Subject: heavy three-jaw gripper, size 240

We make clamping and gripping equipment and sell it through dealers to builders of automated machine lines. They keep asking for a large three-jaw centric pneumatic gripper that lifts castings and rings by the bore. We expect to sell 150 a year. It is a premium product: force and long life come before price.

Each jaw needs 30 mm of stroke. At 6 bar the three jaws together should press outward with 15.5 kN, measured at the jaw faces, and open fully in about 1.1 s. The recommended workpiece is 53 kg. If the air fails, the gripper must go on holding it. Each jaw must also bear 6,200 N along the gripper's axis. Plant air varies from 4 to 6.5 bar, and the full stroke must work throughout. Expect 5 to 90 °C and workshop dust; IP40 is enough, but leave a way to add a dust cover.

With the jaws open it must stay within a 330 mm circle, 190 mm high to the jaw faces, and weigh no more than 27 kg. The mounting flange is 240 mm across, with three M12 bolts on a 218 mm circle and two 8 mm dowels 220 mm apart. Air arrives through G1/4 hoses or two M5 feeds in the flange, on a 212 mm circle and 30° apart. Fingers bolt to a pad 38 mm wide with two M12 threads 44 mm apart, centred by 16 mm sleeves that sit 5 mm deep. Our sprung pressure star has three guides of 22.5 mm, 45 mm deep, at 72 mm radius. The user adds standard switches, M8 inductive or 4 mm magnetic, to report "closed" and "gripped".

Dealers do the repairs, so a replacement jaw must fit without matching, and greasing must not need dismantling.

We are a machine shop working in small batches. There is no money for moulds or dies, and one fitter builds each gripper.

# The design

**What the bore grip asks for**

The workpiece weighs 53 × 9.81 = 520 N. With oily steel at a friction of 0.1, 15.5 kN of jaw force holds 1,550 N, three times the weight. Two other cases set the sizes: holding without air, and closing at 4 bar against whatever does that holding.

**One piston, one wedge**

Three separate cylinders would each need about 5.2 kN. At 6 bar that is a 105 mm bore before losses, and they would still need a linkage to keep the jaws concentric. I use one piston on the centre line instead. It lifts a wedge hook with three slanted slides, each in a T-slot in its jaw. The hook centres the jaws and drives them both ways.

The slants lie at 45°, so piston and jaw both travel 30 mm. At 40° to the centre line the piston would need 36 mm. The hook now overlaps 10 mm of the jaw's height when closed; 40° would leave about 4 mm.

**Holding without air**

A check valve would hold the grip only until the seals leak down, so springs do it. Six single springs of 5.8 mm wire give 3.8 kN at the open end. A second spring of 4.5 mm wire inside each brings that to 6.2 kN in the same space: 21.6 N/mm a pair (G = 81.5 GPa) × 6 × 48 mm. Closed, they are squeezed 78 mm and push back with 10.1 kN. The outer wire then sees about 830 MPa, so both springs are of shot-peened valve-spring wire.

**The bore follows from 4 bar**

Closing air acts on the piston less its 45 mm rod. A 180 mm bore gives 9.5 kN at 4 bar, less than the springs. A 198 mm bore gives 11.7 kN. After the springs and about 0.6 kN for the seals, 1 kN is left. The housing wall is then 21 mm thick, which takes the cover screws, mounting bolts and air drillings.

Opening at 6 bar, air adds 18.5 kN to the springs' 6.2 kN. I expect 15.5 kN of that 24.7 kN at the jaws; friction in slants, guides and seals takes the rest.

**Jaws that slide in aluminium**

The jaws are of 16MnCr5, milled, case-hardened and ground. Each has three trapezoidal ribs a side, 6.5 mm high, running in grooves of the hard-anodised 7075 housing. Starting to open at 6.5 bar, the hook lifts each jaw with (20.0 + 10.1) / 3 = 10 kN. Over six flanks, each bearing on about 6 mm, and at least 82 mm of guide, that averages 3.4 MPa. A single rib a side would see three times as much.

The anodising is 30 µm thick and half of it grows outward. The bore, rod bearing and guides are therefore cut 0.015 mm wider on each face. Flanks and slants are held within 0.01 mm of the finger seats, so that a new jaw fits without matching.

**Rod, piston and stops**

The hook is also of 16MnCr5, hardened and ground on rod and slides. A boss hanging into the bore gives the rod 17.5 mm of bearing below its seal. The piston is turned from 7075, carries an X-ring and a PTFE guide band, and is held to the rod by an M16 screw. At 150 N m the screw clamps with about 150 / (0.2 × 0.016) = 47 kN, against at most 19 kN of closing air.

Open, a ring on the piston meets the roof of the bore: 26 kN on 1,300 mm², or 20 MPa. Closed, the piston's rim lands on the cover.

**Cover and joint**

The deep cover is turned from 6061 bar. It takes up to 30 kN from air and springs, 3.8 kN for each of eight M8 screws; 25 N m clamps each with about 16 kN. The nitrile gasket lies in a recess, so the screws clamp metal to metal.

**Air, grease and signals**

Each G1/4 port meets a 5 mm upright drilling. A leads under the piston and opens the jaws; B leads above it and closes them. Both run on to the M5 feeds, which are plugged until wanted. Opening in 1.1 s takes 0.92 litres at pressure, or 43 m/s in the drilling, so the user's valve and hose will set the pace.

A nipple on one flat fills the hook's room with grease, and the jaws carry it into their guides.

Two jaws carry a steel cam, set by a spindle from the jaw's end. M8 inductive switches look up at them through the slot floors. Milled holders keep the switches in place, and their leads run down two channels in the barrel. Magnets in the piston serve 4 mm magnetic switches. There are three because the hook can go in three ways round, and one must face the switches. There is no wiring inside.

**Making 150 a year**

With no moulds or dies, the main bodies are turned and milled from bar or billet. The stainless top plate and the gasket are laser-cut. The springs are coiled, with closed and ground ends. Seals, band, magnets, screws, pins and nipple are bought.

**Building and repairing it**

1. The rod seal goes in, then the jaws from outside, two of them with their cams already fitted, left short of home.
2. The hook is held 12 mm above its place by a thread in its top. The jaws are pushed against it, and as it sinks it draws them in.
3. The piston comes up from below, its dowel enters the rod, and it is screwed fast.
4. Springs and cover follow in a press. The M8 screws engage only the last 16 mm of the 48 mm preload; where they let go, the springs still push with 4.1 kN. Three M12 rods through the mounting holes can replace the press. A dealer who uses neither would have the cover thrown at him, so before release all eight screws, threaded up to the head, and their tapped holes must become long enough to outlast the preload. A warning on the cover must have them slackened in turn, because the last one left alone would snap.
5. Top plate, holders and nipple go on last.

**Check against the brief**

- Stroke: met, 30 mm a jaw.
- 15.5 kN at 6 bar: to be tested, since it rests on friction.
- 53 kg with air: to be tested with that force; on paper it holds three times the weight.
- 53 kg without air: missed in the outer half of the stroke. Fully open, the springs leave about 3.9 kN at the jaws, which holds 390 N at a friction of 0.1. Only from about 16 mm short of fully open do they hold 520 N. Springs of the same rate, strong enough at the open end, would push back with 12.2 kN when closed, more than 4 bar can overcome. A falling part can injure, so before release the manual must demand fingers with a lip beneath heavy parts, which costs some stroke on the way through the bore. Where no lip fits, they need a grippier face, proven by a pull test fully open with the air off. The buyer must still say whether he accepts such fingers.
- 6,200 N along the axis: met for this load alone, under 4 MPa on the flanks, where 7075-T6 yields above 300 MPa, with the load at the pad's centre and the jaw open. While gripping, the hook's lift of 24.7 / 3 = 8.2 kN adds to a pull away from the flange and brings the flanks to about 9 MPa; to be tested.
- Opening in 1.1 s: to be tested.
- 4 to 6.5 bar: to be tested; on paper 1 kN is left at 4 bar. Springs a tenth too strong would use that up, so their drawings need a force limit.
- Size: met, 293 of 330 mm over the open jaws' corners and 172 of 190 mm high.
- Mass: met at the declared 24 kg of 27 kg; my estimate for the pieces is 21 kg.
- Flange, air, finger and pressure-star interfaces, and seats for both kinds of switch: met, with M12 holes on 218 mm, dowels 220 mm apart, M5 feeds on 212 mm at 30°, finger threads 44 mm apart, sleeve seats 16 × 5 mm, star holes 22.5 × 45 mm at 72 mm radius, and 8.2 and 4.2 mm switch seats; the magnets' field at the 4 mm switches is to be tested.
- IP40: missed. A 1 mm wire can enter along the grinding reliefs at the ribs' roots, and through the cam's way, 12 × 4.5 mm, which is open at each jaw's outer end. Where no M8 switch is fitted, the 6.5 mm windows in two slot floors are open too. Before release these need plugs, and each jaw needs an end plate that travels with it, closes both gaps and leaves the cam's spindle within reach; the 330 mm circle has 18 mm to spare there. Six M5 threads take a dust cover for those who want one.
- 5 to 90 °C: to be tested; the seals are nitrile, the guide band is PTFE, and the magnets are of a grade for 90 °C.
- Jaws without matching: met by the 0.01 mm limits, which with the housing's 0.025 mm leave each flank 0.015 to 0.085 mm of play; centring of the whole to be tested.
- Greasing without dismantling: met.
- Long life: not shown. The buyer has yet to give a count of strokes; the springs (510 to 830 MPa in the outer wire), lip roots and guide wear must then be worked out for it.
- Cost: not costed.

The model still has the short cover screws and tapped holes, and lacks the springs' force limit, the warning on the cover, the window plugs and the jaws' end plates.

Three weak spots remain. Changing a jaw means unscrewing the hook from the piston, and so releasing the springs. Closing on a jam at 6.5 bar puts an estimated 340 MPa into the roots of the jaws' lips, still to be tested. Long fingers also cost force: 5.2 kN at 250 mm tilts a jaw with 1.3 kN m, and the guide friction that follows takes much of the grip. The dealers need a measured curve of force against finger length.

design.py (build123d, millimetres) builds the pieces and their assembly, and ends with product, the parts list, where each made piece names the folder of its shop programs. Its other words: bodies: what moves as one, the first standing still; joins: how the copies of a body hold; joints: a tree, each at 0 in the pose drawn; holds_by: the pair that keeps a setting, or hand, or load; flexible: thin and springy; stops: copies that meet at the end of a range; loops: pins that close a linkage; couples: gears, screws, belts and cables; springs: their two ends; order: each copy with the way it comes from, and how far; show: about six seconds of the product at work; stands: false if it is held, hung or bolted down; mounted: what a wall, door or bench holds; along: threaded on before the wire is fixed; in_place: wound, tied or threaded where it sits; yearly: how many are made in a year; spec: the ratings, loads, sizes and flows of such a product; aside: pushed off its place meanwhile; drives: what moves each axis; tools: tool points with their payload; tolerances: datums, sizes and fits that matter, by piece. Part 1 of 2:

FILE: design.py
"""Three-jaw centric pneumatic gripper, size 240: 30 mm a jaw, with springs that open it."""
from math import cos, pi, radians, sin, sqrt, tan

from build123d import *


# Directions round the centre line, from +x; the ports face the front (270)
JAW_ANGLES = (90, 210, 330)
FLAT_ANGLES = (270, 30, 150)
SENSOR_ANGLES = JAW_ANGLES[1:]
PORT_A, PORT_B = 255, 285  # A opens, B closes
SCREW_ANGLES = (17, 63, 117, 163, 197, 243, 297, 343)
PIN_ANGLES = (90, 225)  # uneven, so that the cover goes on one way only
DOWEL_ANGLES = (0, 180)
SWITCH_ANGLE = 45  # magnetic switches
MAGNET_ANGLES = tuple(SWITCH_ANGLE + 120 * k for k in range(3))  # one faces the switches whichever way the hook goes in

STROKE = 30  # of each jaw and of the piston: slides at 45 degrees still hold 10 of the jaw's height when it is closed
BAR = 6  # rated air pressure
EDGE, MOUTH = 0.5, 0.3  # broken edges, and chamfers of holes
REAM_STOCK, REAM_ROOM = 0.2, 1.5  # dowel holes are drilled so much smaller and deeper
PRESS = 0.02  # and reamed so much under size where an m6 pin is pressed in
POINT_ANGLE = 140  # of the drills
PITCH = {3: 0.5, 4: 0.7, 5: 0.8, 8: 1.25, 12: 1.75, 16: 2}
TAP_DRILL = {3: 2.5, 4: 3.3, 5: 4.2, 8: 6.8, 12: 10.2, 16: 14}
CLEAR = {3: 3.4, 4: 4.5, 8: 9, 12: 13, 16: 17.5}  # clearance holes
SINK_D = {3: 6.8, 4: 9}  # countersinks for ISO 10642
COAT_UM = 30  # hard anodising of the housing
GROWTH = COAT_UM / 2000  # half of it grows outward, so the bore, the rod's bearing and the guides are cut so much wider on each face

# Housing; heights from its joint face
BARREL_D, BARREL_H = 240, 52
HEAD_D, HOUSING_H, HEAD_EDGE = 290, 115, 0.7
FLAT_R, LEDGE_Z, WALL_R, LEDGE_FILLET = 120.5, 77, 109, 1
BEVEL_W, BEVEL_ANGLE = 7.5, 30
BEVEL_H = BEVEL_W / tan(radians(BEVEL_ANGLE))
BOLT_R, NICHE_D = 109, 22  # three M12 mounting bolts; the cover's screws and pins share their circle
BORE_D, BORE_H = 198, 48  # 4 bar gives 11.7 kN on the rod side, against 10.1 kN of the closed springs and about 0.6 kN of the seals
LEAD_H, LEAD_W = 2, 0.7  # lead-in wherever a seal passes, wider than the seal stands proud
SEAL_CORD, SEAL_GROOVE_W = 3.53, 4.2  # both X-rings are squeezed 12%
ROD_D, ROD_PLAY = 45, 0.04
BOSS_D, BOSS_H = 55, 12  # the rod's bearing, 17.5 long, hangs into the bore, where a jaw's thrust crosses the axis; the seal above it keeps dirt out
ROD_GROOVE_D, ROD_GROOVE_Z = 51.2, 54  # for X-ring AS568-224
ROOM_D, ROOM_Z = 66, 61  # the hook's room
ARM_ROOM_W, ARM_ROOM_R, ARM_ROOM_CORNER = 32, 68, 9
RECESS_D, RECESS_Z = 100.5, 113
STAR_R, STAR_D, STAR_DEPTH, STAR_SEAT_D, STAR_SEAT_DEPTH = 72, 22.5, 45, 29, 5  # for the guides of the optional pressure star
LABEL_R, LABEL_Y, LABEL_L, LABEL_W, LABEL_DEPTH = 74, 43.5, 44, 12, 0.4  # oblong recess in the top, for the type plate
STAR_SCREW_Z = 99  # M5, for the screws that keep those guides in
DUST_ANGLES, DUST_Z, DUST_DEPTH = [a + way * 13.5 for a in JAW_ANGLES for way in (-1, 1)], 93, 7  # M5, for the optional dust cover
M5_MOUTH = 0.8
PORT_Z, PORT_SPOT_D, PORT_SPOT_R = 21.5, 26, 119
PORT_D, PORT_PITCH, PORT_CORE, PORT_THREAD, PORT_DEPTH = 13.16, 1.337, 11.8, 10, 14  # G1/4, ISO 228
AIR_R, AIR_D = 106, 5  # upright drillings behind the ports
AIR_SLOT_D, AIR_SLOT_W = 45, 3  # sawn from inside to meet them
AIR_SLOT_R = AIR_R + 1 - AIR_SLOT_D / 2
GREASE_Y, GREASE_Z, GREASE_SEAT_D, GREASE_SEAT_R = -17, 65, 16, 108
# The nipple fills the hook's room, into which slants and grooves open; the sinking hook presses the grease up, and the jaws carry it along their guides
GREASE_PITCH, GREASE_THREAD, GREASE_END_R = 1, 8, 28  # M8x1 for DIN 71412
SENSOR_R, SENSOR_HOLE_D = 110, 8.2  # for flush M8x1 inductive switches with a range of 1.5 or 2, under the front jaws
SENSOR_STOP, SENSOR_WINDOW_D = 0.5, 6.5  # a switch's rim seats on a shoulder so far under the slot's floor, 1 from its cam
CHANNEL_R, CHANNEL_W = 107, 16  # for their leads
NOTCH_W, NOTCH_R, NOTCH_CORNER = 28, 109, 8.5
ENTRY_R = 105  # the notch is deeper in the cover, where the switches enter their slots
C_SLOT_D, C_SLOT_R, C_SLOT_Y, C_SLOT_H = 4.2, 107.5, 3, 47  # C-slots for 4 mm magnetic switches
COVER_THREAD = 19
PIN_D, PIN_L, PIN_DEPTH = 6, 20, 10.5
PIN_SLOT_L, PIN_SLOT_PLAY, PIN_SLOT_ANGLE = 7, 0.03, sum(PIN_ANGLES) / 2 + 90  # the second pin stands in a slot that points at the first

# Guide and jaw; from the jaw's underside and inner end
JAW_W, JAW_H, JAW_L, JAW_TIP_R = 38, 44, 103, 145
JAW_Z = HOUSING_H + 1 - JAW_H
JAW_R = JAW_TIP_R - JAW_L
PAD_L, STEP_H = 69, 40.7
RIB_ZS, RIB_H, RIB_ROOT, RIB_ANGLE = (9, 19.5, 30), 6.5, 7, 15
RELIEF_CUTTER_D, RELIEF_Y = 4, 19.6  # round grinding reliefs along the ribs' roots
RELIEF_ZS = [RIB_ZS[0] + (k - 0.5) * (RIB_ZS[1] - RIB_ZS[0]) for k in range(len(RIB_ZS) + 1)]
FLANK_PLAY, SIDE_PLAY, TIP_PLAY = 0.05, 0.3, 0.5  # a flank's play after anodising, 0.015 to 0.085 at the limits
FLANK_GAP = FLANK_PLAY + GROWTH
FLOOR_Z = JAW_Z - SIDE_PLAY  # of the slots
NOSE_L = RIB_H * tan(radians(30))  # the ribs' corners clear the next jaw's when closed
TAIL_L = 2  # and at the outer end they follow the round of the head
NOSE_EDGE, RIB_LEAD_L, RIB_LEAD_H = 3, 4, 1.5  # the nose's top edge is chamfered, and the top ribs, which enter first, are tapered
FINGER_XS, FINGER_THREAD, FINGER_DRILL, SLEEVE_D, SLEEVE_DEPTH = (45, 89), 24, 27, 16, 5  # M12, seats for the centring sleeves 16 that come with the fingers
# Each slanted face of the T-slot is given by x + z, the place where it runs out on the underside
SLANT_FRONT, SLANT_PULL, SLANT_PUSH = 23, 33, 43
TEE_W, NECK_W, TEE_PLAY, TEE_ROOT, SLANT_PLAY = 26, 14, 1, 0.8, 0.06  # the slants guide; the sides stand clear of the roots' radii
SLOT_W, MOUTH_W = TEE_W + 2 * TEE_PLAY, NECK_W + 2 * TEE_PLAY
LIP_FLAT_W = SLOT_W - TEE_ROOT * 1.5  # what is ground between the roots
LIP_END, RAMP_ANGLE = 3, 30  # the lips bear only where they are thick: cut short below, and ramped above, where they catch the hook's slide
LIP_CUTTER_D, RAMP_CUTTER_D, QUENCH_FILLET = 6, 4, 0.5  # the step and the cam's room have round roots too, against cracks in the quench
CAM_X0, CAM_X1, CAM_ROOM_W, CAM_ROOM_H, CAM_ROOM_CORNER, FLAG_ROOM_H = 47, 90, 12, 13.3, 3.5, 4.5
SPINDLE_Z, SPINDLE_HOLE_D = 10, 4.1
LOCK_D, LOCK_L, LOCK_KEY, LOCK_THREAD, COLLAR_DEPTH = 8, 4, 4, 7, 9  # a hollow screw clamps the spindle's collar all round

# Switching cam and its spindle
CAM_L, CAM_W, CAM_H, CAM_LIFT, FLAG_L, FLAG_T = 6, 11.8, 12.9, 0.2, 15, 1.7
TARGET_L, TARGET_H = 6, 2.3  # only this foot at the flag's tip comes into the switch's range, for 6 of the jaw's travel
CAM_SETTINGS = (STROKE + 1, 12)  # jaw travel at which each foot is centred on its switch, "closed" and "gripped"; either can be set from 0 to 31
CAM_XS = [SENSOR_R - JAW_R + travel + TARGET_L / 2 - FLAG_L - CAM_L for travel in CAM_SETTINGS]
CAM_SHORT = CAM_ROOM_CORNER - sqrt(CAM_ROOM_CORNER ** 2 - (CAM_ROOM_CORNER - (CAM_ROOM_W - CAM_W) / 2) ** 2)  # it stops in the round corners of its room
CAM_RANGES = [[CAM_X0 + CAM_SHORT - x, CAM_X1 - CAM_SHORT - CAM_L - x] for x in CAM_XS]
SPINDLE_D, SPINDLE_L, SPINDLE_THREAD, COLLAR_D, COLLAR_H, DRIVER_W, DRIVER_DEPTH, CENTRE_DEPTH = 4, 46.5, 42, 6.5, 4, 1.2, 1.5, 1.2
TIP_D, TIP_L = 3, 3

# Wedge hook; from the rod's end
ROD_L, ROD_ROOT, HOOK_H, HUB_D, ARM_R, ARM_FILLET = 62, 0.8, 20, 64, 63.5, 6.5  # the fillets end 2 inside the T-heads, and the slides' tips are blunt
ROD_THREAD, LIFT_THREAD = 34, 12  # M16 for the piston; M8 in the top, to hold the hook by
KEY_R, KEY_D, KEY_L, KEY_DEPTH, KEY_PLAY, KEY_MOUTH = 17, 4, 12, 6.5, 0.1, 0.8  # the dowel that turns the magnets to the switches slips into the hardened rod

# Piston; from its underside
PISTON_D, PISTON_H, SKIRT_D, SKIRT_H, STOP_D, STOP_H = 197.4, 36, 189, 18, 70, 1
WELL_D, WELL_Z = BOSS_D + 1, PISTON_H - BOSS_H - 1  # room for the rod's bearing
SEAT_Z, SCREW_SEAT_D, SCREW_SEAT_Z = 18, 26, 3
SEAL_GROOVE_D, SEAL_GROOVE_Z = 191.8, 28.2  # for X-ring AS568-264
BAND_T, BAND_W, BAND_GROOVE_W, BAND_Z, BAND_PLAY = 2.5, 5.6, 5.8, 20.5, 0.1
BAND_GROOVE_D = BORE_D - 2 * BAND_T - BAND_PLAY
FACE_RING, FACE_CORD, FACE_GROOVE_W, FACE_GROOVE_H = 21, 2, 2.8, 1.5
MAGNET_R, MAGNET_D, MAGNET_H, MAGNET_SEAT_D, MAGNET_SEAT_H = 86.5, 10, 10, 10.1, 10.2  # 7 mT at the C-slots
INDEX_D, INDEX_DEPTH = 6, 8  # in the underside, in line with the hidden dowel: the fixture turns the piston by it

# Springs: six nested pairs that give 6.2 kN after 48 mm
# Both are shot-peened, and their coils stay apart when the jaws are closed
SPRING_R, SPRING_ANGLES = 62.5, tuple(SWITCH_ANGLE - 30 + 60 * k for k in range(6))
POCKET_D, POCKET_Z, SPIGOT_D, SPIGOT_H = 60.5, 30, 33.5, 4  # the seats let the two shift by 1.25, and they stand 1.95 apart
POCKET_EDGE, SPIGOT_EDGE = 0.7, 1.5  # lead-ins
OUTER_SPRING = dict(wire=5.8, outer=59, active_coils=5.75)
INNER_SPRING = dict(wire=4.5, outer=43.5, active_coils=8.5)
PRELOAD = 48

# Deep cover; from the mounting face
COVER_H, COVER_EDGE, SEAM_EDGE = 56, 1, 0.3
CUP_D, FLOOR_H, SPRING_Z, RELIEF_D, RELIEF_H = 191, 18, 8, 170, 0.5
HEAD_SEAT_D, HEAD_SEAT_H = 14, 12
DOWEL_R, DOWEL_D, DOWEL_DEPTH = 110, 8, 24
FEED_THREAD, FEED_RING, FEED_CORD, FEED_SEAT_D, FEED_SEAT_H = 7, 6, 1.5, 8.8, 1.2  # M5 direct feeds
FEED_DEPTH, AIR_SLOT_Z = 44, 30
GASKET_IN_D, GASKET_OUT_D, GASKET_EAR_D, GASKET_HOLE_D = 199.8, 204.6, 12, 5.5  # inside the screws, with an ear round each air drilling
GASKET_T, GASKET_SEAT_H, GASKET_RIM_D, GASKET_ROOM = 1.5, 1.2, 199.7, 1.2  # centred on a rim; squeezed 20%, it fills 82% of its recess
GASKET_SEAT_W = (GASKET_OUT_D - GASKET_RIM_D) / 2 + GASKET_ROOM
BOLT_LAND_D, GASKET_SCALLOP_D, GASKET_SEAT_CORNER = 14.6, 14.8, 2  # a land round each mounting hole shuts the recess and backs the gasket

# Top plate and sensor holder
PLATE_D, PLATE_FLAT_R, PLATE_SCREW_R, PLATE_THREAD = 100, 45.5, 40.5, 8
PLATE_T, PLATE_HOLE_D = HOUSING_H - RECESS_Z, 4.2  # level with the housing, 1 under the fingers; the wide holes leave a land under their countersinks
HOLDER_W, HOLDER_H, HOLDER_R, HOLDER_Z, HOLDER_SCREW_Y, HOLDER_THREAD = 42, 18, 127, 33, 15, 10
TONGUE_W, TONGUE_R, HOLDER_CORNER = 9, 112, 3.5
NIP_L, NIP_TIP_D, NIP_TIP_L = 10, 2.5, 1.5  # the M4 set screw whose nylon tip holds the switch

# Heights above the mounting face
PISTON_Z = COVER_H + BORE_H - PISTON_H
HOOK_Z = PISTON_Z + SEAT_Z
GUIDE_Z = COVER_H + JAW_Z
TOP_Z = GUIDE_Z + JAW_H
SPRING_L = PISTON_Z + POCKET_Z - SPRING_Z
HOOK_SHIFT = JAW_R + GUIDE_Z - HOOK_Z  # carries a slant from the jaw over to the hook
HOOK_PUSH = HOOK_SHIFT + SLANT_PUSH - SLANT_PLAY
HOOK_PULL = HOOK_SHIFT + SLANT_PULL + SLANT_PLAY
HOOK_BODY = HOOK_SHIFT + SLANT_FRONT - EDGE

ON_BASE = (Align.CENTER, Align.CENTER, Align.MIN)
HANGING = (Align.CENTER, Align.CENTER, Align.MAX)
FROM_LEFT = (Align.MIN, Align.CENTER)
CUT = Mode.SUBTRACT


def polar(r, angle, y=0):
    """The point r along the ray at that angle and y to its left."""
    a = radians(angle)
    return r * cos(a) - y * sin(a), r * sin(a) + y * cos(a)


def upward(r, angles, z, y=0):
    """Places on a face that looks up."""
    return [Rot(0, 0, a) * Pos(r, y, z) for a in angles]


def downward(r, angles, z, y=0):
    """Places on a face that looks down."""
    return [place * Rot(180, 0, 0) for place in upward(r, angles, z, y)]


def outward(r, angles, z, y=0):
    """Places on a face that looks away from the centre line."""
    return [place * Rot(0, 90, 0) for place in upward(r, angles, z, y)]


def point_length(d):
    return d / 2 / tan(radians(POINT_ANGLE / 2))


def drill_depth(size, thread):
    """A tapped hole is drilled two and a half pitches past its thread."""
    return thread + 2.5 * PITCH[size]


def turned(outline):
    """A solid of revolution about z from (radius, height) corners."""
    with BuildPart() as solid:
        with BuildSketch(Plane.XZ):
            Polygon(*outline, align=None)
        revolve(axis=Axis.Z)
    return solid.part


def hole(*steps, mouth=0, point=True, above=0):
    """A hole that runs down from z = 0 in (diameter, depth) steps, with a chamfer at its mouth and a drill's point."""
    r = steps[0][0] / 2
    outline = [(0, above), (r + mouth + above * bool(mouth), above)]
    top = mouth
    for k, (d, depth) in enumerate(steps):
        outline += [(d / 2, -top), (d / 2, -depth)] if k or mouth else [(d / 2, -depth)]
        top = depth
    return turned(outline + [(0, -top - point * point_length(steps[-1][0]))])


def tapped(size, thread, mouth=0.2, above=0):
    """A blind metric thread."""
    return hole((size, thread), (TAP_DRILL[size], drill_depth(size, thread)), mouth=mouth, above=above)


def reamed(d, depth, tight=0, mouth=MOUTH):
    """A blind dowel hole."""
    return hole((d - tight, depth), (d - REAM_STOCK, depth + REAM_ROOM), mouth=mouth)


def spring_seat(depth, spigot):
    """A pocket that runs down from z = 0 for the outer spring, round a spigot for the inner one."""
    pocket, post = POCKET_D / 2, SPIGOT_D / 2
    outline = [(pocket + POCKET_EDGE, 0), (pocket, -POCKET_EDGE), (pocket, -depth), (post, -depth), (post, spigot - depth - SPIGOT_EDGE), (post - SPIGOT_EDGE, spigot - depth)]
    return turned(outline + [(0, spigot - depth), (0, 0)] * (spigot < depth))


def rib_half(y, play=0):
    """Half the thickness of a rib, y from the jaw's middle plane."""
    return RIB_ROOT / 2 + play - (y - JAW_W / 2) * tan(radians(RIB_ANGLE))


def toothed_side(side, tip, play):
    """The corners of three ribs or grooves, from the lowest up."""
    return [(y, z + way * rib_half(y, play)) for z in RIB_ZS for y, way in ((side, -1), (tip, -1), (tip, 1), (side, 1))]


def both_sides(half):
    return half + [(-y, z) for y, z in reversed(half)]


def slanted(low, high, top):
    """The band between two faces at 45 degrees (x + z = low, high), from z = 0 to top."""
    return [(low, 0), (high, 0), (high - top, top), (low - top, top)]


def slanted_way(low, high, width, y=0):
    """A passage with round corners between two such faces, across the whole of a jaw or hook."""
    across = Plane(origin=(0, 0, 0), x_dir=(0, 1, 0), z_dir=(1, 0, -1))
    with BuildPart() as way:
        with BuildSketch(across):
            with Locations((y, (low + high) / 2 / sqrt(2))):
                RectangleRounded(width, (high - low) / sqrt(2), TEE_ROOT)
        extrude(amount=JAW_L, both=True)
    return way.part


def channels(notch_r):
    """Plan of the two lead channels and the switch notch, which run down housing and cover."""
    length = 3 * CHANNEL_W
    with BuildSketch() as plan:
        with Locations(*upward(CHANNEL_R, SENSOR_ANGLES, 0)):
            SlotOverall(length, CHANNEL_W, align=FROM_LEFT)
        with Locations(*upward(notch_r, [SWITCH_ANGLE], 0)):
            RectangleRounded(length, NOTCH_W, NOTCH_CORNER, align=FROM_LEFT)
    return plan.sketch


def flat_cut():
    """What is milled away on one side of the head: flat, ledge, bevel and the niche for a bolt's head."""
    with BuildPart() as cut:
        with BuildSketch(Plane.XZ) as section:
            Polygon((FLAT_R, BARREL_H - 1), (HEAD_D, BARREL_H - 1), (HEAD_D, HOUSING_H), (WALL_R - BEVEL_W, HOUSING_H), (WALL_R, HOUSING_H - BEVEL_H),
                    (WALL_R, LEDGE_Z), (FLAT_R - EDGE, LEDGE_Z), (FLAT_R, LEDGE_Z - EDGE), align=None)
            fillet(section.vertices().sort_by_distance((WALL_R, LEDGE_Z))[0], LEDGE_FILLET)
        extrude(amount=HEAD_D / 2, both=True)
    with BuildPart() as niche:
        with Locations((BOLT_R, 0, LEDGE_Z)):
            Cylinder(NICHE_D / 2, HOUSING_H - LEDGE_Z, align=ON_BASE)
        fillet(niche.edges().sort_by(Axis.Z)[0], LEDGE_FILLET)
    return cut.part, niche.part


def guide_cut():
    """One toothed slot, with the pocket in its floor that an arm of the hook sinks into."""
    side, top = JAW_W / 2 + SIDE_PLAY, HOUSING_H - JAW_Z
    half = [(side, -SIDE_PLAY), *toothed_side(side, JAW_W / 2 + RIB_H + TIP_PLAY, FLANK_GAP), (side, top - EDGE), (side + EDGE, top)]
    with BuildPart() as cut:
        with BuildSketch(Plane.YZ.shift_origin((0, 0, JAW_Z))):
            Polygon(*both_sides(half), align=None)
        extrude(amount=HEAD_D)
        with BuildSketch(Plane.XY.offset(ROOM_Z)):
            RectangleRounded(ARM_ROOM_R, ARM_ROOM_W, ARM_ROOM_CORNER, align=FROM_LEFT)
        extrude(amount=JAW_Z - ROOM_Z)
    return cut.part


def housing_inside():
    """(radius, height) from the joint face up the bore and through the rod's hole."""
    bore, rod, groove, boss, end = BORE_D / 2 + GROWTH, ROD_D / 2 + GROWTH, ROD_GROOVE_D / 2 + GROWTH, BOSS_D / 2, BORE_H - BOSS_H
    return [(bore + LEAD_W, 0), (bore, LEAD_H), (bore, BORE_H), (boss, BORE_H), (boss, end), (rod + EDGE, end), (rod, end + EDGE), (rod, ROD_GROOVE_Z),
            (groove, ROD_GROOVE_Z), (groove, ROD_GROOVE_Z + SEAL_GROOVE_W), (rod, ROD_GROOVE_Z + SEAL_GROOVE_W), (rod, ROOM_Z - EDGE), (rod + EDGE, ROOM_Z)]


def make_housing():
    barrel, head = BARREL_D / 2, HEAD_D / 2
    with BuildPart() as housing:
        with BuildSketch(Plane.XZ):
            Polygon(*housing_inside(), (ROOM_D / 2, ROOM_Z), (ROOM_D / 2, RECESS_Z - EDGE), (ROOM_D / 2 + EDGE, RECESS_Z), (RECESS_D / 2, RECESS_Z),
                    (RECESS_D / 2, HOUSING_H), (head - HEAD_EDGE, HOUSING_H), (head, HOUSING_H - HEAD_EDGE), (head, BARREL_H + HEAD_EDGE),
                    (head - HEAD_EDGE, BARREL_H), (barrel, BARREL_H), (barrel, SEAM_EDGE), (barrel - SEAM_EDGE, 0), align=None)
        revolve(axis=Axis.Z)
        # Head: flats, guides and the holes in its top
        for cut in flat_cut():
            with Locations(*upward(0, FLAT_ANGLES, 0)):
                add(cut, mode=CUT)
        with Locations(*upward(0, JAW_ANGLES, 0)):
            add(guide_cut(), mode=CUT)
        with Locations(*upward(BOLT_R, FLAT_ANGLES, LEDGE_Z)):
            add(hole((CLEAR[12], LEDGE_Z), mouth=MOUTH), mode=CUT)
        with Locations(*upward(STAR_R, FLAT_ANGLES, HOUSING_H)):
            add(hole((STAR_SEAT_D, STAR_SEAT_DEPTH), (STAR_D, STAR_DEPTH), mouth=EDGE, point=False), mode=CUT)
        with Locations(*upward(PLATE_SCREW_R, FLAT_ANGLES, RECESS_Z)):
            add(tapped(3, PLATE_THREAD), mode=CUT)
        with BuildSketch(Plane.XY.offset(HOUSING_H)):
            with Locations(polar(LABEL_R, FLAT_ANGLES[0], LABEL_Y)):
                SlotOverall(LABEL_L, LABEL_W)
        extrude(amount=-LABEL_DEPTH, mode=CUT)
        # Head: holes in its sides
        with Locations(*outward(BOLT_R - NICHE_D / 2, FLAT_ANGLES, STAR_SCREW_Z)):
            add(hole((5, BOLT_R - NICHE_D / 2 - STAR_R), mouth=M5_MOUTH, above=1.5, point=False), mode=CUT)
        with Locations(*outward(head, DUST_ANGLES, DUST_Z)):
            add(tapped(5, DUST_DEPTH, M5_MOUTH, above=1), mode=CUT)
        with Locations(*outward(FLAT_R, FLAT_ANGLES[:1], GREASE_Z, GREASE_Y)):
            seat = FLAT_R - GREASE_SEAT_R
            add(hole((GREASE_SEAT_D, seat), (8, seat + GREASE_THREAD), (8 - GREASE_PITCH, FLAT_R - GREASE_END_R), mouth=MOUTH), mode=CUT)
        # Air: A goes down into the cover, B up to the roof of the bore
        with Locations(*outward(PORT_SPOT_R, (PORT_A, PORT_B), PORT_Z)):
            Cylinder(PORT_SPOT_D / 2, 2, align=ON_BASE, mode=CUT)
            add(hole((PORT_D, PORT_THREAD), (PORT_CORE, PORT_DEPTH)), mode=CUT)
        with Locations(*downward(AIR_R, [PORT_A], 0)):
            add(hole((AIR_D, PORT_Z)), mode=CUT)
        with Locations(*downward(AIR_R, [PORT_B], 0)):
            add(hole((AIR_D, BORE_H + 1)), mode=CUT)
        with Locations(*upward(AIR_SLOT_R, [PORT_B], BORE_H)):
            Cylinder(AIR_SLOT_D / 2, AIR_SLOT_W, align=HANGING, mode=CUT)
        # Switches
        extrude(channels(NOTCH_R), amount=BARREL_H, mode=CUT)
        with Locations(*downward(SENSOR_R, SENSOR_ANGLES, 0)):
            add(hole((SENSOR_HOLE_D, FLOOR_Z - SENSOR_STOP), (SENSOR_WINDOW_D, JAW_Z), point=False), mode=CUT)
        for y in (-1, 1):
            with Locations(*downward(C_SLOT_R, [SWITCH_ANGLE], 0, y * C_SLOT_Y)):
                add(hole((C_SLOT_D, C_SLOT_H)), mode=CUT)
            with Locations(*outward(barrel, SENSOR_ANGLES, HOLDER_Z + HOLDER_H / 2, y * HOLDER_SCREW_Y)):
                add(tapped(4, HOLDER_THREAD, mouth=0), mode=CUT)
        # Joint face
        with Locations(*downward(BOLT_R, SCREW_ANGLES, 0)):
            add(tapped(8, COVER_THREAD), mode=CUT)
        with Locations(*downward(BOLT_R, PIN_ANGLES[:1], 0)):
            add(reamed(PIN_D, PIN_DEPTH), mode=CUT)
        with BuildSketch():
            with Locations(polar(BOLT_R, PIN_ANGLES[1])):
                SlotOverall(PIN_SLOT_L, PIN_D + PIN_SLOT_PLAY, rotation=PIN_SLOT_ANGLE)
        extrude(amount=PIN_DEPTH, mode=CUT)
    return housing.part


def scalloped(d, scallop_d, corner=0):
    """A disc that gives way to the three mounting bolts."""
    with BuildSketch() as plan:
        Circle(d / 2)
        with Locations(*upward(BOLT_R, FLAT_ANGLES, 0)):
            Circle(scallop_d / 2, mode=CUT)
        if corner:
            fillet([v for v in plan.vertices() if any(abs((Vector(v) - polar(BOLT_R, a)).length - scallop_d / 2) < 0.01 for a in FLAT_ANGLES)], corner)
    return plan.sketch


def gasket_seat_walls():
    """The outer wall and the rim of the gasket's recess."""
    return scalloped(GASKET_RIM_D + 2 * GASKET_SEAT_W, BOLT_LAND_D, GASKET_SEAT_CORNER), scalloped(GASKET_RIM_D, BOLT_LAND_D + 2 * GASKET_SEAT_W)


def gasket_seat_plan():
    wall, rim = gasket_seat_walls()
    with BuildSketch() as plan:
        add(wall)
        add(rim, mode=CUT)
        with Locations(*upward(AIR_R, (PORT_A, PORT_B), 0)):
            Circle(GASKET_EAR_D / 2 + GASKET_ROOM)
    return plan.sketch


def gasket_plan():
    """A ring with three scallops and two ears."""
    with BuildSketch() as plan:
        add(scalloped(GASKET_OUT_D, GASKET_SCALLOP_D))
        Circle(GASKET_IN_D / 2, mode=CUT)
        with Locations(*upward(AIR_R, (PORT_A, PORT_B), 0)):
            Circle(GASKET_EAR_D / 2)
    return plan.sketch


def make_deep_cover():
    outer, cup = BARREL_D / 2, CUP_D / 2
    with BuildPart() as cover:
        with BuildSketch(Plane.XZ):
            Polygon((0, RELIEF_H), (RELIEF_D / 2, RELIEF_H), (RELIEF_D / 2, 0), (outer - COVER_EDGE, 0), (outer, COVER_EDGE), (outer, COVER_H - SEAM_EDGE),
                    (outer - SEAM_EDGE, COVER_H), (cup + EDGE, COVER_H), (cup, COVER_H - EDGE), (cup, FLOOR_H), (0, FLOOR_H), align=None)
        revolve(axis=Axis.Z)
        # The gasket lies in a recess, so that the screws clamp metal to metal
        extrude(Plane.XY.offset(COVER_H) * gasket_seat_plan(), amount=-GASKET_SEAT_H, mode=CUT)
        with Locations(*upward(SPRING_R, SPRING_ANGLES, FLOOR_H)):
            add(spring_seat(FLOOR_H - SPRING_Z, FLOOR_H - SPRING_Z), mode=CUT)
        extrude(channels(ENTRY_R), amount=COVER_H, mode=CUT)
        with Locations(*downward(BOLT_R, SCREW_ANGLES, 0)):
            add(hole((HEAD_SEAT_D, HEAD_SEAT_H), (CLEAR[8], COVER_H), mouth=MOUTH), mode=CUT)
        with Locations(*downward(BOLT_R, FLAT_ANGLES, 0)):
            add(hole((CLEAR[12], COVER_H), mouth=MOUTH), mode=CUT)
        with Locations(*downward(DOWEL_R, DOWEL_ANGLES, 0)):
            add(reamed(DOWEL_D, DOWEL_DEPTH), mode=CUT)
        with Locations(*upward(BOLT_R, PIN_ANGLES, COVER_H)):
            add(reamed(PIN_D, PIN_L / 2, PRESS), mode=CUT)
        # Air: both drillings run on to the direct feeds, and A opens into the cup
        with Locations(*upward(AIR_R, (PORT_A, PORT_B), COVER_H)):
            add(hole((AIR_D, FEED_DEPTH)), mode=CUT)
        with Locations(*downward(AIR_R, (PORT_A, PORT_B), 0)):
            add(hole((FEED_SEAT_D, FEED_SEAT_H), (5, FEED_SEAT_H + FEED_THREAD), (TAP_DRILL[5], COVER_H - FEED_DEPTH + 1)), mode=CUT)
        with Locations(*upward(AIR_SLOT_R, [PORT_A], AIR_SLOT_Z)):
            Cylinder(AIR_SLOT_D / 2, AIR_SLOT_W, align=ON_BASE, mode=CUT)
    return cover.part


def rib_leads():
    """The wedges that are cut from the nose under and over the top ribs, seen from the side."""
    gap = (RIB_ZS[1] - RIB_ZS[0] - RIB_ROOT) / 2
    return [[(0, z + gap + RIB_LEAD_H), (RIB_LEAD_L, z + gap), (RIB_LEAD_L, z - gap), (0, z - gap - RIB_LEAD_H)] for z in RELIEF_ZS[-2:]]


def cam_room(length, height):
    with BuildPart() as room:
        with BuildSketch():
            with Locations((CAM_X0, 0)):
                RectangleRounded(length, CAM_ROOM_W, CAM_ROOM_CORNER, align=FROM_LEFT)
        extrude(amount=height)
        fillet(room.edges().group_by(Axis.Z)[-1], QUENCH_FILLET)
    return room.part


def make_base_jaw():
    side, tip = JAW_W / 2, JAW_W / 2 + RIB_H
    with BuildPart() as jaw:
        with BuildSketch(Plane.YZ):
            Polygon(*both_sides([(side, 0), *toothed_side(side, tip, 0), (side, JAW_H - EDGE), (side - EDGE, JAW_H)]), align=None)
            with Locations(*both_sides([(RELIEF_Y, z) for z in RELIEF_ZS])):
                Circle(RELIEF_CUTTER_D / 2, mode=CUT)
        extrude(amount=JAW_L)
        with BuildSketch():
            Polygon(*[(x, y) for y, x in both_sides([(side, 0), (tip, NOSE_L), (tip, JAW_L - TAIL_L), (side, JAW_L)])], align=None)
        extrude(amount=JAW_H, mode=Mode.INTERSECT)
        # The step passes under the top plate
        with BuildSketch(Plane.XZ):
            with Locations((JAW_L - PAD_L, STEP_H)):
                RectangleRounded(JAW_L, JAW_H, QUENCH_FILLET, align=(Align.MAX, Align.MIN))
        extrude(amount=tip, both=True, mode=CUT)
        chamfer(jaw.edges().filter_by(Axis.Y).group_by(Axis.X)[0].sort_by(Axis.Z)[-1], NOSE_EDGE)
        for y in (tip, -side):
            with BuildSketch(Plane.XZ.offset(-y)):
                for wedge in rib_leads():
                    Polygon(*wedge, align=None)
            extrude(amount=RIB_H, mode=CUT)
        # Slanted end and T-slot
        for low, high, half in ((-JAW_H, SLANT_FRONT, tip), (SLANT_FRONT, SLANT_PULL, MOUTH_W / 2)):
            with BuildSketch(Plane.XZ):
                Polygon(*slanted(low, high, JAW_H), align=None)
            extrude(amount=half, both=True, mode=CUT)
        add(slanted_way(SLANT_PULL, SLANT_PUSH, SLOT_W), mode=CUT)
        # The ends of its lips
        with BuildSketch(Plane(origin=(LIP_END, 0, SLANT_PULL - LIP_END), x_dir=(0, 1, 0), z_dir=(1, 0, -tan(radians(RAMP_ANGLE))))):
            RectangleRounded(SLOT_W, 1.25 * RAMP_CUTTER_D, RAMP_CUTTER_D / 2, align=(Align.CENTER, Align.MIN))
        extrude(amount=2 * LIP_END, both=True, mode=CUT)
        with BuildSketch():
            with Locations((SLANT_PULL - LIP_END + LIP_CUTTER_D / 2, 0)):
                SlotOverall(LIP_FLAT_W, LIP_CUTTER_D, rotation=90)
        extrude(amount=LIP_END, mode=CUT)
        with Locations(*[(x, 0, JAW_H) for x in FINGER_XS]):
            add(hole((SLEEVE_D, SLEEVE_DEPTH), (12, FINGER_THREAD), (TAP_DRILL[12], FINGER_DRILL), mouth=MOUTH), mode=CUT)
        # Room for a switching cam, and a way for its flag under the end wall, which also keeps that wall out of the switch's field
        add(cam_room(CAM_X1 - CAM_X0, CAM_ROOM_H), mode=CUT)
        add(cam_room(JAW_L, FLAG_ROOM_H), mode=CUT)
        with Locations(*outward(JAW_L, [0], SPINDLE_Z)):
            add(hole((LOCK_D, LOCK_THREAD), (TAP_DRILL[LOCK_D], COLLAR_DEPTH), (SPINDLE_HOLE_D, JAW_L - CAM_X1 + 1), mouth=MOUTH), mode=CUT)
    return jaw.part


def hook_plan():
    """The hub and three arms, seen from above."""
    with BuildSketch() as plan:
        Circle(HUB_D / 2)
        with Locations(*upward(0, JAW_ANGLES, 0)):
            Rectangle(ARM_R, TEE_W, align=FROM_LEFT)
        fillet([v for v in plan.vertices() if abs(Vector(v).length - HUB_D / 2) < 0.01], ARM_FILLET)
    return plan.sketch


def slide_cut():
    """What turns an arm into a slanted slide of T section."""
    top = ROD_L + HOOK_H
    with BuildPart() as cut:
        with BuildSketch(Plane.XZ):
            Polygon(*slanted(HOOK_PUSH, HOOK_PUSH + ARM_R, top), align=None)
        extrude(amount=TEE_W, both=True)
        for way in (1, -1):
            add(slanted_way(HOOK_BODY, HOOK_PULL, HUB_D / 2, way * (NECK_W / 2 + HUB_D / 4)))
    return cut.part


def make_wedge_hook():
    rod = (ROD_D - ROD_PLAY) / 2
    with BuildPart() as hook:
        with BuildSketch(Plane.XZ):
            Polygon((0, 0), (rod - LEAD_W, 0), (rod, LEAD_H), (rod, ROD_L), (0, ROD_L), align=None)
        revolve(axis=Axis.Z)
        extrude(Plane.XY.offset(ROD_L) * hook_plan(), amount=HOOK_H)
        fillet([e for e in hook.edges().filter_by(GeomType.CIRCLE) if e.is_closed and abs(e.center().Z - ROD_L) < 0.01], ROD_ROOT)
        with Locations(*upward(0, JAW_ANGLES, 0)):
            add(slide_cut(), mode=CUT)
        with Locations(Rot(180, 0, 0)):
            add(tapped(16, ROD_THREAD, mouth=EDGE), mode=CUT)
        with Locations(*downward(KEY_R, [SWITCH_ANGLE], 0)):
            add(reamed(KEY_D + KEY_PLAY, KEY_DEPTH, mouth=KEY_MOUTH), mode=CUT)
        with Locations((0, 0, ROD_L + HOOK_H)):
            add(tapped(8, LIFT_THREAD, mouth=EDGE), mode=CUT)
    return hook.part


def make_piston():
    rim, top = PISTON_D / 2, PISTON_H - STOP_H
    with BuildPart() as piston:
        with BuildSketch(Plane.XZ):
            Polygon((CLEAR[16] / 2, SCREW_SEAT_Z), (SCREW_SEAT_D / 2, SCREW_SEAT_Z), (SCREW_SEAT_D / 2, 0), (SKIRT_D / 2 - EDGE, 0), (SKIRT_D / 2, EDGE),
                    (SKIRT_D / 2, SKIRT_H), (rim - EDGE, SKIRT_H), (rim, SKIRT_H + EDGE), (rim, top - EDGE), (rim - EDGE, top), (STOP_D / 2, top),
                    (STOP_D / 2, PISTON_H), (WELL_D / 2 + EDGE, PISTON_H), (WELL_D / 2, PISTON_H - EDGE), (WELL_D / 2, WELL_Z), (ROD_D / 2 + EDGE, WELL_Z),
                    (ROD_D / 2, WELL_Z - EDGE), (ROD_D / 2, SEAT_Z), (CLEAR[16] / 2, SEAT_Z), align=None)
            for d, z, w in ((SEAL_GROOVE_D, SEAL_GROOVE_Z, SEAL_GROOVE_W), (BAND_GROOVE_D, BAND_Z, BAND_GROOVE_W)):
                with Locations((d / 2, z)):
                    Rectangle(10, w, align=Align.MIN, mode=CUT)
            with Locations(((FACE_RING + FACE_CORD) / 2, SEAT_Z)):
                Rectangle(FACE_GROOVE_W, 2 * FACE_GROOVE_H, mode=CUT)
        revolve(axis=Axis.Z)
        with Locations(*downward(SPRING_R, SPRING_ANGLES, 0)):
            add(spring_seat(POCKET_Z, SPIGOT_H), mode=CUT)
        with Locations(*downward(MAGNET_R, [SWITCH_ANGLE], 0)):
            add(hole((INDEX_D, INDEX_DEPTH), mouth=MOUTH), mode=CUT)
        with Locations(*upward(KEY_R, [SWITCH_ANGLE], SEAT_Z)):
            add(reamed(KEY_D, KEY_L / 2, PRESS), mode=CUT)
        with Locations(*upward(MAGNET_R, MAGNET_ANGLES, top)):
            Cylinder(MAGNET_SEAT_D / 2, MAGNET_SEAT_H, align=HANGING, mode=CUT)
    return piston.part


def make_top_plate():
    with BuildPart() as plate:
        with BuildSketch():
            Circle(PLATE_D / 2)
            with Locations(*upward(PLATE_FLAT_R, JAW_ANGLES, 0)):
                Rectangle(PLATE_D, PLATE_D, align=FROM_LEFT, mode=CUT)
        extrude(amount=PLATE_T)
        with Locations(*upward(PLATE_SCREW_R, FLAT_ANGLES, PLATE_T)):
            CounterSinkHole(PLATE_HOLE_D / 2, SINK_D[3] / 2, counter_sink_angle=90)
    return plate.part


def make_cover_gasket():
    with BuildPart() as gasket:
        extrude(gasket_plan(), amount=GASKET_T)
        with Locations(*upward(AIR_R, (PORT_A, PORT_B), GASKET_T)):
            Hole(GASKET_HOLE_D / 2)
    return gasket.part


def holder_plan():
    """From the switch's axis. Screwed home, the tongue's seat continues the switch's hole, so that the switch slides up to its shoulder."""
    with BuildSketch() as plan:
        with Locations((HOLDER_R - SENSOR_R, 0)):
            Rectangle(HOLDER_R - TONGUE_R, HOLDER_W, align=(Align.MAX, Align.CENTER))
        with Locations((-SENSOR_R, 0)):
            Circle(BARREL_D / 2, mode=CUT)
        with Locations((TONGUE_R - SENSOR_R, 0)):
            Rectangle(HOLDER_R - TONGUE_R, TONGUE_W, align=FROM_LEFT)
        fillet([v for v in plan.vertices() if abs(abs(v.Y) - TONGUE_W / 2) < 0.01 and TONGUE_R + 1 < v.X + SENSOR_R < HOLDER_R - 1], HOLDER_CORNER)
        chamfer([v for v in plan.vertices().group_by(Axis.X)[-1] if abs(v.Y) > TONGUE_W], 1)
        Circle(SENSOR_HOLE_D / 2, mode=CUT)
    return plan.sketch


def make_sensor_holder():
    with BuildPart() as holder:
        extrude(holder_plan(), amount=HOLDER_H)
        for y in (-HOLDER_SCREW_Y, HOLDER_SCREW_Y):
            with Locations(*outward(HOLDER_R - SENSOR_R, [0], HOLDER_H / 2, y)):
                CounterSinkHole(CLEAR[4] / 2, SINK_D[4] / 2, counter_sink_angle=90)
        with Locations(*outward(HOLDER_R - SENSOR_R, [0], HOLDER_H / 2)):
            add(hole((4, HOLDER_R - SENSOR_R), mouth=MOUTH, point=False), mode=CUT)
    return holder.part


def make_switching_cam():
    with BuildPart() as cam:
        Box(CAM_W, CAM_H, CAM_L + FLAG_L, align=(Align.CENTER, Align.MIN, Align.MIN))
        chamfer(cam.edges().filter_by(Axis.Z), EDGE)
        Box(CAM_W, TARGET_H, CAM_L + FLAG_L - TARGET_L, align=(Align.CENTER, Align.MIN, Align.MIN), mode=CUT)
        with Locations((0, TARGET_H + FLAG_T, CAM_L)):
            Box(CAM_W, CAM_H, FLAG_L, align=(Align.CENTER, Align.MIN, Align.MIN), mode=CUT)
        with Locations((0, SPINDLE_Z - CAM_LIFT, CAM_L)):
            Hole(SPINDLE_D / 2)
    return cam.part


def make_cam_spindle():
    r, collar = SPINDLE_D / 2, COLLAR_D / 2
    with BuildPart() as spindle:
        with BuildSketch(Plane.XZ):
            Polygon((0, -SPINDLE_L), (TIP_D / 2, -SPINDLE_L), (TIP_D / 2, TIP_L - SPINDLE_L), (r, TIP_L + EDGE - SPINDLE_L), (r, 0), (collar, 0), (collar, COLLAR_H),
                    (0, COLLAR_H), align=None)
        revolve(axis=Axis.Z)
        with Locations((0, 0, -SPINDLE_L)):
            Cone(CENTRE_DEPTH * tan(radians(30)), 0, CENTRE_DEPTH, align=ON_BASE, mode=CUT)
        with Locations((0, 0, COLLAR_H)):
            Box(COLLAR_D, DRIVER_W, DRIVER_DEPTH, align=HANGING, mode=CUT)
    return spindle.part


def spring(wire, outer, active_coils):
    with BuildPart() as coil:
        Cylinder(outer / 2, SPRING_L, align=ON_BASE)
        Hole(outer / 2 - wire)
    return coil.part


def make_outer_spring():
    return spring(**OUTER_SPRING)


def make_inner_spring():
    return spring(**INNER_SPRING)


# Bought parts

def socket_screw(outline, key, top, depth):
    with BuildPart() as screw:
        add(turned(outline))
        with BuildSketch(Plane.XY.offset(top)):
            RegularPolygon(key / 2, 6, major_radius=False)
        extrude(amount=-depth, mode=CUT)
    return screw.part


def shank(d, length):
    end = min(0.12 * d, 0.6)
    return [(0, -length), (d / 2 - end, -length), (d / 2, end - length)]


def cap_screw(d, length, head, key):
    return socket_screw([*shank(d, length), (d / 2, 0), (head / 2, 0), (head / 2, 0.9 * d), (head / 2 - 0.1 * d, d), (0, d)], key, d, 0.55 * d)


def countersunk_screw(d, length, key):
    return socket_screw([*shank(d, length), (d / 2, -0.62 * d), (1.12 * d, 0), (0, 0)], key, 0, 0.45 * d)


def make_lock_screw():
    return socket_screw([*shank(LOCK_D, LOCK_L), (LOCK_D / 2, -EDGE), (LOCK_D / 2 - EDGE, 0), (0, 0)], LOCK_KEY, 0, LOCK_L)


def make_nip_screw():
    tip = [(0, -NIP_L - NIP_TIP_L), (NIP_TIP_D / 2, -NIP_L - NIP_TIP_L), (NIP_TIP_D / 2, -NIP_L)]
    return socket_screw([*tip, *shank(4, NIP_L)[1:], (2, 0), (0, 0)], 2, 0, 2.5)


def make_feed_plug():
    return socket_screw([*shank(5, 5), (2.5, 0), (0, 0)], 2.5, 0, 2)


def dowel(d, length):
    with BuildPart() as pin:
        Cylinder(d / 2, length, align=ON_BASE)
        chamfer(pin.edges().filter_by(GeomType.CIRCLE), d / 10)
    return pin.part


def o_ring(bore, cord):
    with BuildPart() as ring:
        Torus((bore + cord) / 2, cord / 2)
    return ring.part


def x_ring(bore, cord):
    with BuildPart() as ring:
        with BuildSketch(Plane.XZ):
            with Locations(((bore + cord) / 2, 0)):
                Rectangle(0.7 * cord, 0.7 * cord)
                with GridLocations(0.56 * cord, 0.56 * cord, 2, 2):
                    Circle(0.22 * cord)
        revolve(axis=Axis.Z)
    return ring.part


def make_guide_band():
    with BuildPart() as band:
        Cylinder(BAND_GROOVE_D / 2 + BAND_T, BAND_W, align=ON_BASE)
        Hole(BAND_GROOVE_D / 2)
        with Locations((BORE_D / 2, 0, 0)):
            Box(10, 3, BAND_W, align=ON_BASE, mode=CUT)
    return band.part


def make_magnet():
    with BuildPart() as magnet:
        Cylinder(MAGNET_D / 2, MAGNET_H, align=ON_BASE)
    return magnet.part


def make_grease_nipple():
    with BuildPart() as nipple:
        add(turned([*shank(8, 5.5), (4, 0), (4, 3), (2.4, 4), (2.4, 5.5), (0, 5.5)]))
        with BuildSketch():
            RegularPolygon(4.5, 6, major_radius=False)
        extrude(amount=3)
        with Locations((0, 0, 7.5)):
            Sphere(3.25)
        split(bisect_by=Plane.XY.offset(10), keep=Keep.BOTTOM)
        with Locations((0, 0, 10)):
            Hole(1, 0.6)
    return nipple.part

if __name__ == "__main__":
    jaw, cam, spindle, lock_screw = make_base_jaw(), make_switching_cam(), make_cam_spindle(), make_lock_screw()
    outer_spring, inner_spring, holder = make_outer_spring(), make_inner_spring(), make_sensor_holder()
    cover_screw, plate_screw, holder_screw = cap_screw(8, 60, 13, 6), countersunk_screw(3, 8, 2), countersunk_screw(4, 16, 2.5)
    pin, plug, feed_ring, magnet, nip_screw = dowel(PIN_D, PIN_L), make_feed_plug(), o_ring(FEED_RING, FEED_CORD), make_magnet(), make_nip_screw()
    spindle_z, holder_screw_z = GUIDE_Z + SPINDLE_Z, COVER_H + HOLDER_Z + HOLDER_H / 2
    assembly = Compound(children=[
        Pos(0, 0, COVER_H) * make_housing(),  # Housing-1
        Pos(0, 0, 0) * make_deep_cover(),  # Deep cover-1
        Pos(0, 0, COVER_H - GASKET_SEAT_H) * make_cover_gasket(),  # Cover gasket-1
        *[place * cover_screw for place in downward(BOLT_R, SCREW_ANGLES, HEAD_SEAT_H)],  # Cover screw, thread lock
        *[place * pin for place in upward(BOLT_R, PIN_ANGLES, COVER_H - PIN_L / 2)],  # Centring pin
        *[place * plug for place in downward(AIR_R, (PORT_A, PORT_B), FEED_SEAT_H + 0.5)],  # Feed plug
        *[place * feed_ring for place in upward(AIR_R, (PORT_A, PORT_B), FEED_CORD / 2)],  # Feed O-ring
        Pos(0, 0, COVER_H + ROD_GROOVE_Z + SEAL_GROOVE_W / 2) * x_ring(ROD_GROOVE_D + 2 * GROWTH - 2 * SEAL_CORD, SEAL_CORD),  # Rod seal-1
        Pos(0, 0, COVER_H + RECESS_Z) * make_top_plate(),  # Top plate-1
        *[place * plate_screw for place in upward(PLATE_SCREW_R, FLAT_ANGLES, COVER_H + RECESS_Z + PLATE_T - 0.04)],  # Plate screw
        outward(GREASE_SEAT_R, FLAT_ANGLES[:1], COVER_H + GREASE_Z, GREASE_Y)[0] * make_grease_nipple(),  # Grease nipple-1
        *[place * holder for place in upward(SENSOR_R, SENSOR_ANGLES, COVER_H + HOLDER_Z)],  # Sensor holder
        *[place * holder_screw for y in (-1, 1) for place in outward(HOLDER_R - 0.02, SENSOR_ANGLES, holder_screw_z, y * HOLDER_SCREW_Y)],  # Holder screw
        *[place * nip_screw for place in outward(SENSOR_R + SENSOR_HOLE_D / 2 + NIP_TIP_L + NIP_L, SENSOR_ANGLES, holder_screw_z)],  # Switch clamp screw
        *[place * outer_spring for place in upward(SPRING_R, SPRING_ANGLES, SPRING_Z)],  # Outer spring
        *[place * inner_spring for place in upward(SPRING_R, SPRING_ANGLES, SPRING_Z)],  # Inner spring
        Pos(0, 0, PISTON_Z) * make_piston(),  # Piston-1
        Pos(0, 0, PISTON_Z + SEAL_GROOVE_Z + SEAL_GROOVE_W / 2) * x_ring(SEAL_GROOVE_D, SEAL_CORD),  # Piston seal-1
        Pos(0, 0, PISTON_Z + BAND_Z + (BAND_GROOVE_W - BAND_W) / 2) * make_guide_band(),  # Guide band-1
        *[place * magnet for place in upward(MAGNET_R, MAGNET_ANGLES, PISTON_Z + PISTON_H - STOP_H - MAGNET_SEAT_H)],  # Magnet
        Pos(0, 0, HOOK_Z - FACE_GROOVE_H + FACE_CORD / 2) * o_ring(FACE_RING, FACE_CORD),  # Rod end O-ring-1
        Pos(*polar(KEY_R, SWITCH_ANGLE), HOOK_Z - KEY_L / 2) * dowel(KEY_D, KEY_L),  # Piston pin-1
        Pos(0, 0, PISTON_Z + SCREW_SEAT_Z) * Rot(180, 0, 0) * cap_screw(16, 45, 24, 14),  # Piston screw, thread lock-1
        Pos(0, 0, HOOK_Z) * make_wedge_hook(),  # Wedge hook-1
        *[place * jaw for place in upward(JAW_R, JAW_ANGLES, GUIDE_Z)],  # Base jaw
        *[Rot(0, 0, a) * Pos(JAW_R + x, 0, GUIDE_Z + CAM_LIFT) * Rot(90, 90, 0) * cam for a, x in zip(SENSOR_ANGLES, CAM_XS)],  # Switching cam
        *[place * spindle for place in outward(JAW_TIP_R - COLLAR_DEPTH, SENSOR_ANGLES, spindle_z)],  # Cam spindle
        *[place * lock_screw for place in outward(JAW_TIP_R - COLLAR_DEPTH + COLLAR_H + LOCK_L, SENSOR_ANGLES, spindle_z)],  # Spindle clamp screw
    ])

NAME = "Three-jaw centric pneumatic gripper"
FRONT_JAWS = {f"jaw {k + 2}": [f"Base jaw-{k + 2}", f"Switching cam-{k + 1}", f"Cam spindle-{k + 1}", f"Spindle clamp screw-{k + 1}"] for k in range(2)}
JAWS = {"jaw 1": ["Base jaw-1"], **FRONT_JAWS}
CAM_LEAD = PITCH[SPINDLE_D] / 360
GRIPPED = -CAM_SETTINGS[1]
GRIP_FORCE = 15550  # all three jaws, opening, with air and springs
AIR_FORCE = round(BAR / 10 * pi * BORE_D ** 2 / 4, -1)


def copies(name, count):
    return [f"{name}-{k + 1}" for k in range(count)]


def ray(angle, z=0):
    return [*polar(1, angle), z]


def at(r, angle, z, y=0):
    return [*polar(r, angle, y), z]


def flanks(gap):
    """A point on each of the twelve flanks of a guide, as (y, z) from the jaw's underside."""
    y = JAW_W / 2 + RIB_H / 2
    return [(side * y, z + way * rib_half(y, gap)) for z in RIB_ZS for side in (1, -1) for way in (1, -1)]


product = {
    "name": NAME,
    "yearly": 150,
    "pieces": {
        "Housing": {"folder": "housing", "material": "aluminium 7075-T6", "finish": "#8e8b66 anodised aluminium"},
        "Deep cover": {"folder": "deep_cover", "material": "aluminium 6061-T6", "finish": "#57524a anodised aluminium"},
        "Base jaw": {"folder": "base_jaw", "material": "case-hardening steel 16MnCr5", "finish": "#56535b blackened steel"},
        "Wedge hook": {"folder": "wedge_hook", "material": "case-hardening steel 16MnCr5", "finish": "steel",
                       "threads": [{"male": False, "d": 16, "pitch": PITCH[16], "from": [0, 0, 0], "to": [0, 0, ROD_THREAD]}]},
        "Piston": {"folder": "piston", "material": "aluminium 7075-T6", "finish": "aluminium"},
        "Top plate": {"folder": "top_plate", "material": "stainless steel 304", "finish": "#d9d5cf stainless steel"},
        "Cover gasket": {"folder": "cover_gasket", "material": "rubber NBR", "finish": "black rubber"},
        "Sensor holder": {"folder": "sensor_holder", "material": "aluminium 6061-T6", "finish": "black anodised aluminium"},
        "Switching cam": {"folder": "switching_cam", "material": "free-cutting steel 11SMnPb30", "finish": "blackened steel",
                          "threads": [{"male": False, "d": SPINDLE_D, "pitch": PITCH[4], "from": [0, SPINDLE_Z - CAM_LIFT, 0], "to": [0, SPINDLE_Z - CAM_LIFT, CAM_L]}]},
        "Cam spindle": {"folder": "cam_spindle", "material": "free-cutting steel 11SMnPb30", "finish": "blackened steel",
                        "threads": [{"male": True, "d": SPINDLE_D, "pitch": PITCH[4], "from": [0, 0, TIP_L - SPINDLE_L], "to": [0, 0, SPINDLE_THREAD - SPINDLE_L]}]},
        "Outer spring": {"folder": "outer_spring", "material": "spring steel", "finish": "blackened steel"},  # both of valve-spring wire, EN 10270-2 VDSiCr
        "Inner spring": {"folder": "inner_spring", "material": "spring steel", "finish": "blackened steel"},
        "Cover screw, thread lock": {"bought": "ISO4762 M8x60"},  # 25 N m
        "Piston screw, thread lock": {"bought": "ISO4762 M16x45"},  # 150 N m
        "Plate screw": {"bought": "ISO10642 M3x8", "finish": "stainless steel"},  # with a locking patch
        "Holder screw": {"bought": "ISO10642 M4x16", "finish": "stainless steel"},  # with a locking patch
        "Spindle clamp screw": {"bought": "hollow lock screw M8 x 4, hexagon 4 through, with thread lock patch", "material": "steel", "finish": "blackened steel", "grams": 1,
                                "threads": [{"male": True, "d": LOCK_D, "pitch": PITCH[LOCK_D], "from": [0, 0, 0], "to": [0, 0, -LOCK_L]}]},  # 3 N m
        "Switch clamp screw": {"bought": "set screw M4 x 10 with nylon tip and thread lock patch", "material": "stainless steel", "finish": "stainless steel", "grams": 0.7,
                               "threads": [{"male": True, "d": 4, "pitch": PITCH[4], "from": [0, 0, 0], "to": [0, 0, -NIP_L]}]},  # 0.2 N m
        "Feed plug": {"bought": "ISO4026 M5x5"},  # set with thread sealant
        "Centring pin": {"bought": "ISO2338 6x20"},
        "Piston pin": {"bought": "ISO2338 4x12"},
        "Magnet": {"bought": "MAGNET 10x10"},  # grade N42H, for 90 C
        "Feed O-ring": {"bought": "ORING 6x1.5", "material": "rubber NBR"},
        "Rod end O-ring": {"bought": "ORING 21x2", "material": "rubber NBR"},
        "Piston seal": {"bought": "X-ring seal 190.09 x 3.53 NBR 70", "material": "rubber NBR", "finish": "black rubber", "grams": 7},
        "Rod seal": {"bought": "X-ring seal 44.04 x 3.53 NBR 70", "material": "rubber NBR", "finish": "black rubber", "grams": 2},
        "Guide band": {"bought": "PTFE piston guide band 5.6 x 2.5 for bore 198", "material": "PTFE", "finish": "brown plastic", "grams": 18, "flexible": True},
        "Grease nipple": {"bought": "cone grease nipple DIN 71412 A M8x1", "material": "steel", "finish": "zinc steel", "grams": 5,
                          "threads": [{"male": True, "d": 8, "pitch": GREASE_PITCH, "from": [0, 0, 0], "to": [0, 0, -5.5]}]},
    },
    "bodies": {
        "frame": ["Housing-1"],
        "piston": ["Piston-1", "Wedge hook-1", "Piston seal-1", "Guide band-1", *copies("Magnet", 3), "Rod end O-ring-1", "Piston pin-1", "Piston screw, thread lock-1"],
        "jaw 1": JAWS["jaw 1"],
        **{body: [jaw, screw] for body, (jaw, cam, spindle, screw) in FRONT_JAWS.items()},
        **{f"cam {k}": [f"Switching cam-{k}"] for k in (1, 2)},
        **{f"spindle {k}": [f"Cam spindle-{k}"] for k in (1, 2)},
    },
    "joins": [*[[copy, "Piston-1", "glue"] for copy in copies("Magnet", 3)], ["Piston pin-1", "Piston-1", "press"],
              *[[copy, "Deep cover-1", "press"] for copy in copies("Centring pin", 2)],
              *[[copy, "Deep cover-1", "press"] for copy in copies("Feed O-ring", 2)]],  # only nipped by their seats until the adapter squeezes them
    "joints": [
        {"name": "Piston", "type": "slide", "on": "frame", "moves": "piston", "at": [0, 0, HOOK_Z], "axis": [0, 0, 1], "range": [-STROKE, 0]},
        *[{"name": f"jaw {k + 1}", "type": "slide", "on": "frame", "moves": f"jaw {k + 1}", "at": at(JAW_R + JAW_L / 2, a, GUIDE_Z + RIB_ZS[1]), "axis": ray(a),
           "range": [-STROKE, 0]} for k, a in enumerate(JAW_ANGLES)],
        # Each cam is set with a screwdriver through the slackened clamp screw in the jaw's end, which then locks the spindle's collar
        *[{"name": f"spindle {k}", "type": "hinge", "on": f"jaw {k + 1}", "moves": f"spindle {k}", "at": at(JAW_TIP_R - COLLAR_DEPTH, a, GUIDE_Z + SPINDLE_Z),
           "axis": ray(a + 180), "range": [end / CAM_LEAD for end in CAM_RANGES[k - 1]], "holds_by": [f"Spindle clamp screw-{k}", f"Cam spindle-{k}"]}
          for k, a in enumerate(SENSOR_ANGLES, 1)],
        *[{"name": f"cam {k}", "type": "slide", "on": f"jaw {k + 1}", "moves": f"cam {k}", "at": at(JAW_R + CAM_XS[k - 1] + CAM_L / 2, a, GUIDE_Z + SPINDLE_Z), "axis": ray(a),
           "range": CAM_RANGES[k - 1]} for k, a in enumerate(SENSOR_ANGLES, 1)],
    ],
    "couples": [{"follows": f"cam {k}", "drive": f"spindle {k}", "ratio": CAM_LEAD, "between": [f"Switching cam-{k}", f"Cam spindle-{k}"]} for k in (1, 2)],
    "stops": [{"joint": "piston", "at": 0, "between": ["Piston-1", "Housing-1"]}, {"joint": "piston", "at": -STROKE, "between": ["Piston-1", "Deep cover-1"]},
              *[{"joint": f"cam {k}", "at": end, "between": [f"Switching cam-{k}", f"Base jaw-{k + 1}"]} for k in (1, 2) for end in CAM_RANGES[k - 1]]],
    "loops": [{"between": [f"jaw {k + 1}", "piston"], "type": "slot", "at": at(JAW_R + 12, a, GUIDE_Z + (SLANT_PULL + SLANT_PUSH) / 2 - 12), "axis": ray(a + 90),
               "along": ray(a, -1)} for k, a in enumerate(JAW_ANGLES)],
    "springs": [{"copy": f"{kind} spring-{k + 1}", "from": ["frame", at(SPRING_R, a, SPRING_Z)], "to": ["piston", at(SPRING_R, a, SPRING_Z + SPRING_L)]}
                for kind in ("Outer", "Inner") for k, a in enumerate(SPRING_ANGLES)],
    # Air only: the valve and the switches with their leads belong to the user's machine, so there are no cables
    # Force and speed are those of opening; closing, the rod takes 5% of the area and the springs halve the speed
    "drives": [{"joint": "piston", "by": ["Housing-1", "Piston-1"], "rated": AIR_FORCE, "peak": round(AIR_FORCE * 6.5 / BAR, -1), "speed": round(STROKE / 1.1)}],
    # The three jaws share the payload, on fingers that the user makes
    "tools": [{"on": "Base jaw-1", "at": at(JAW_R + sum(FINGER_XS) / 2, JAW_ANGLES[0], TOP_Z), "payload_kg": 53}],
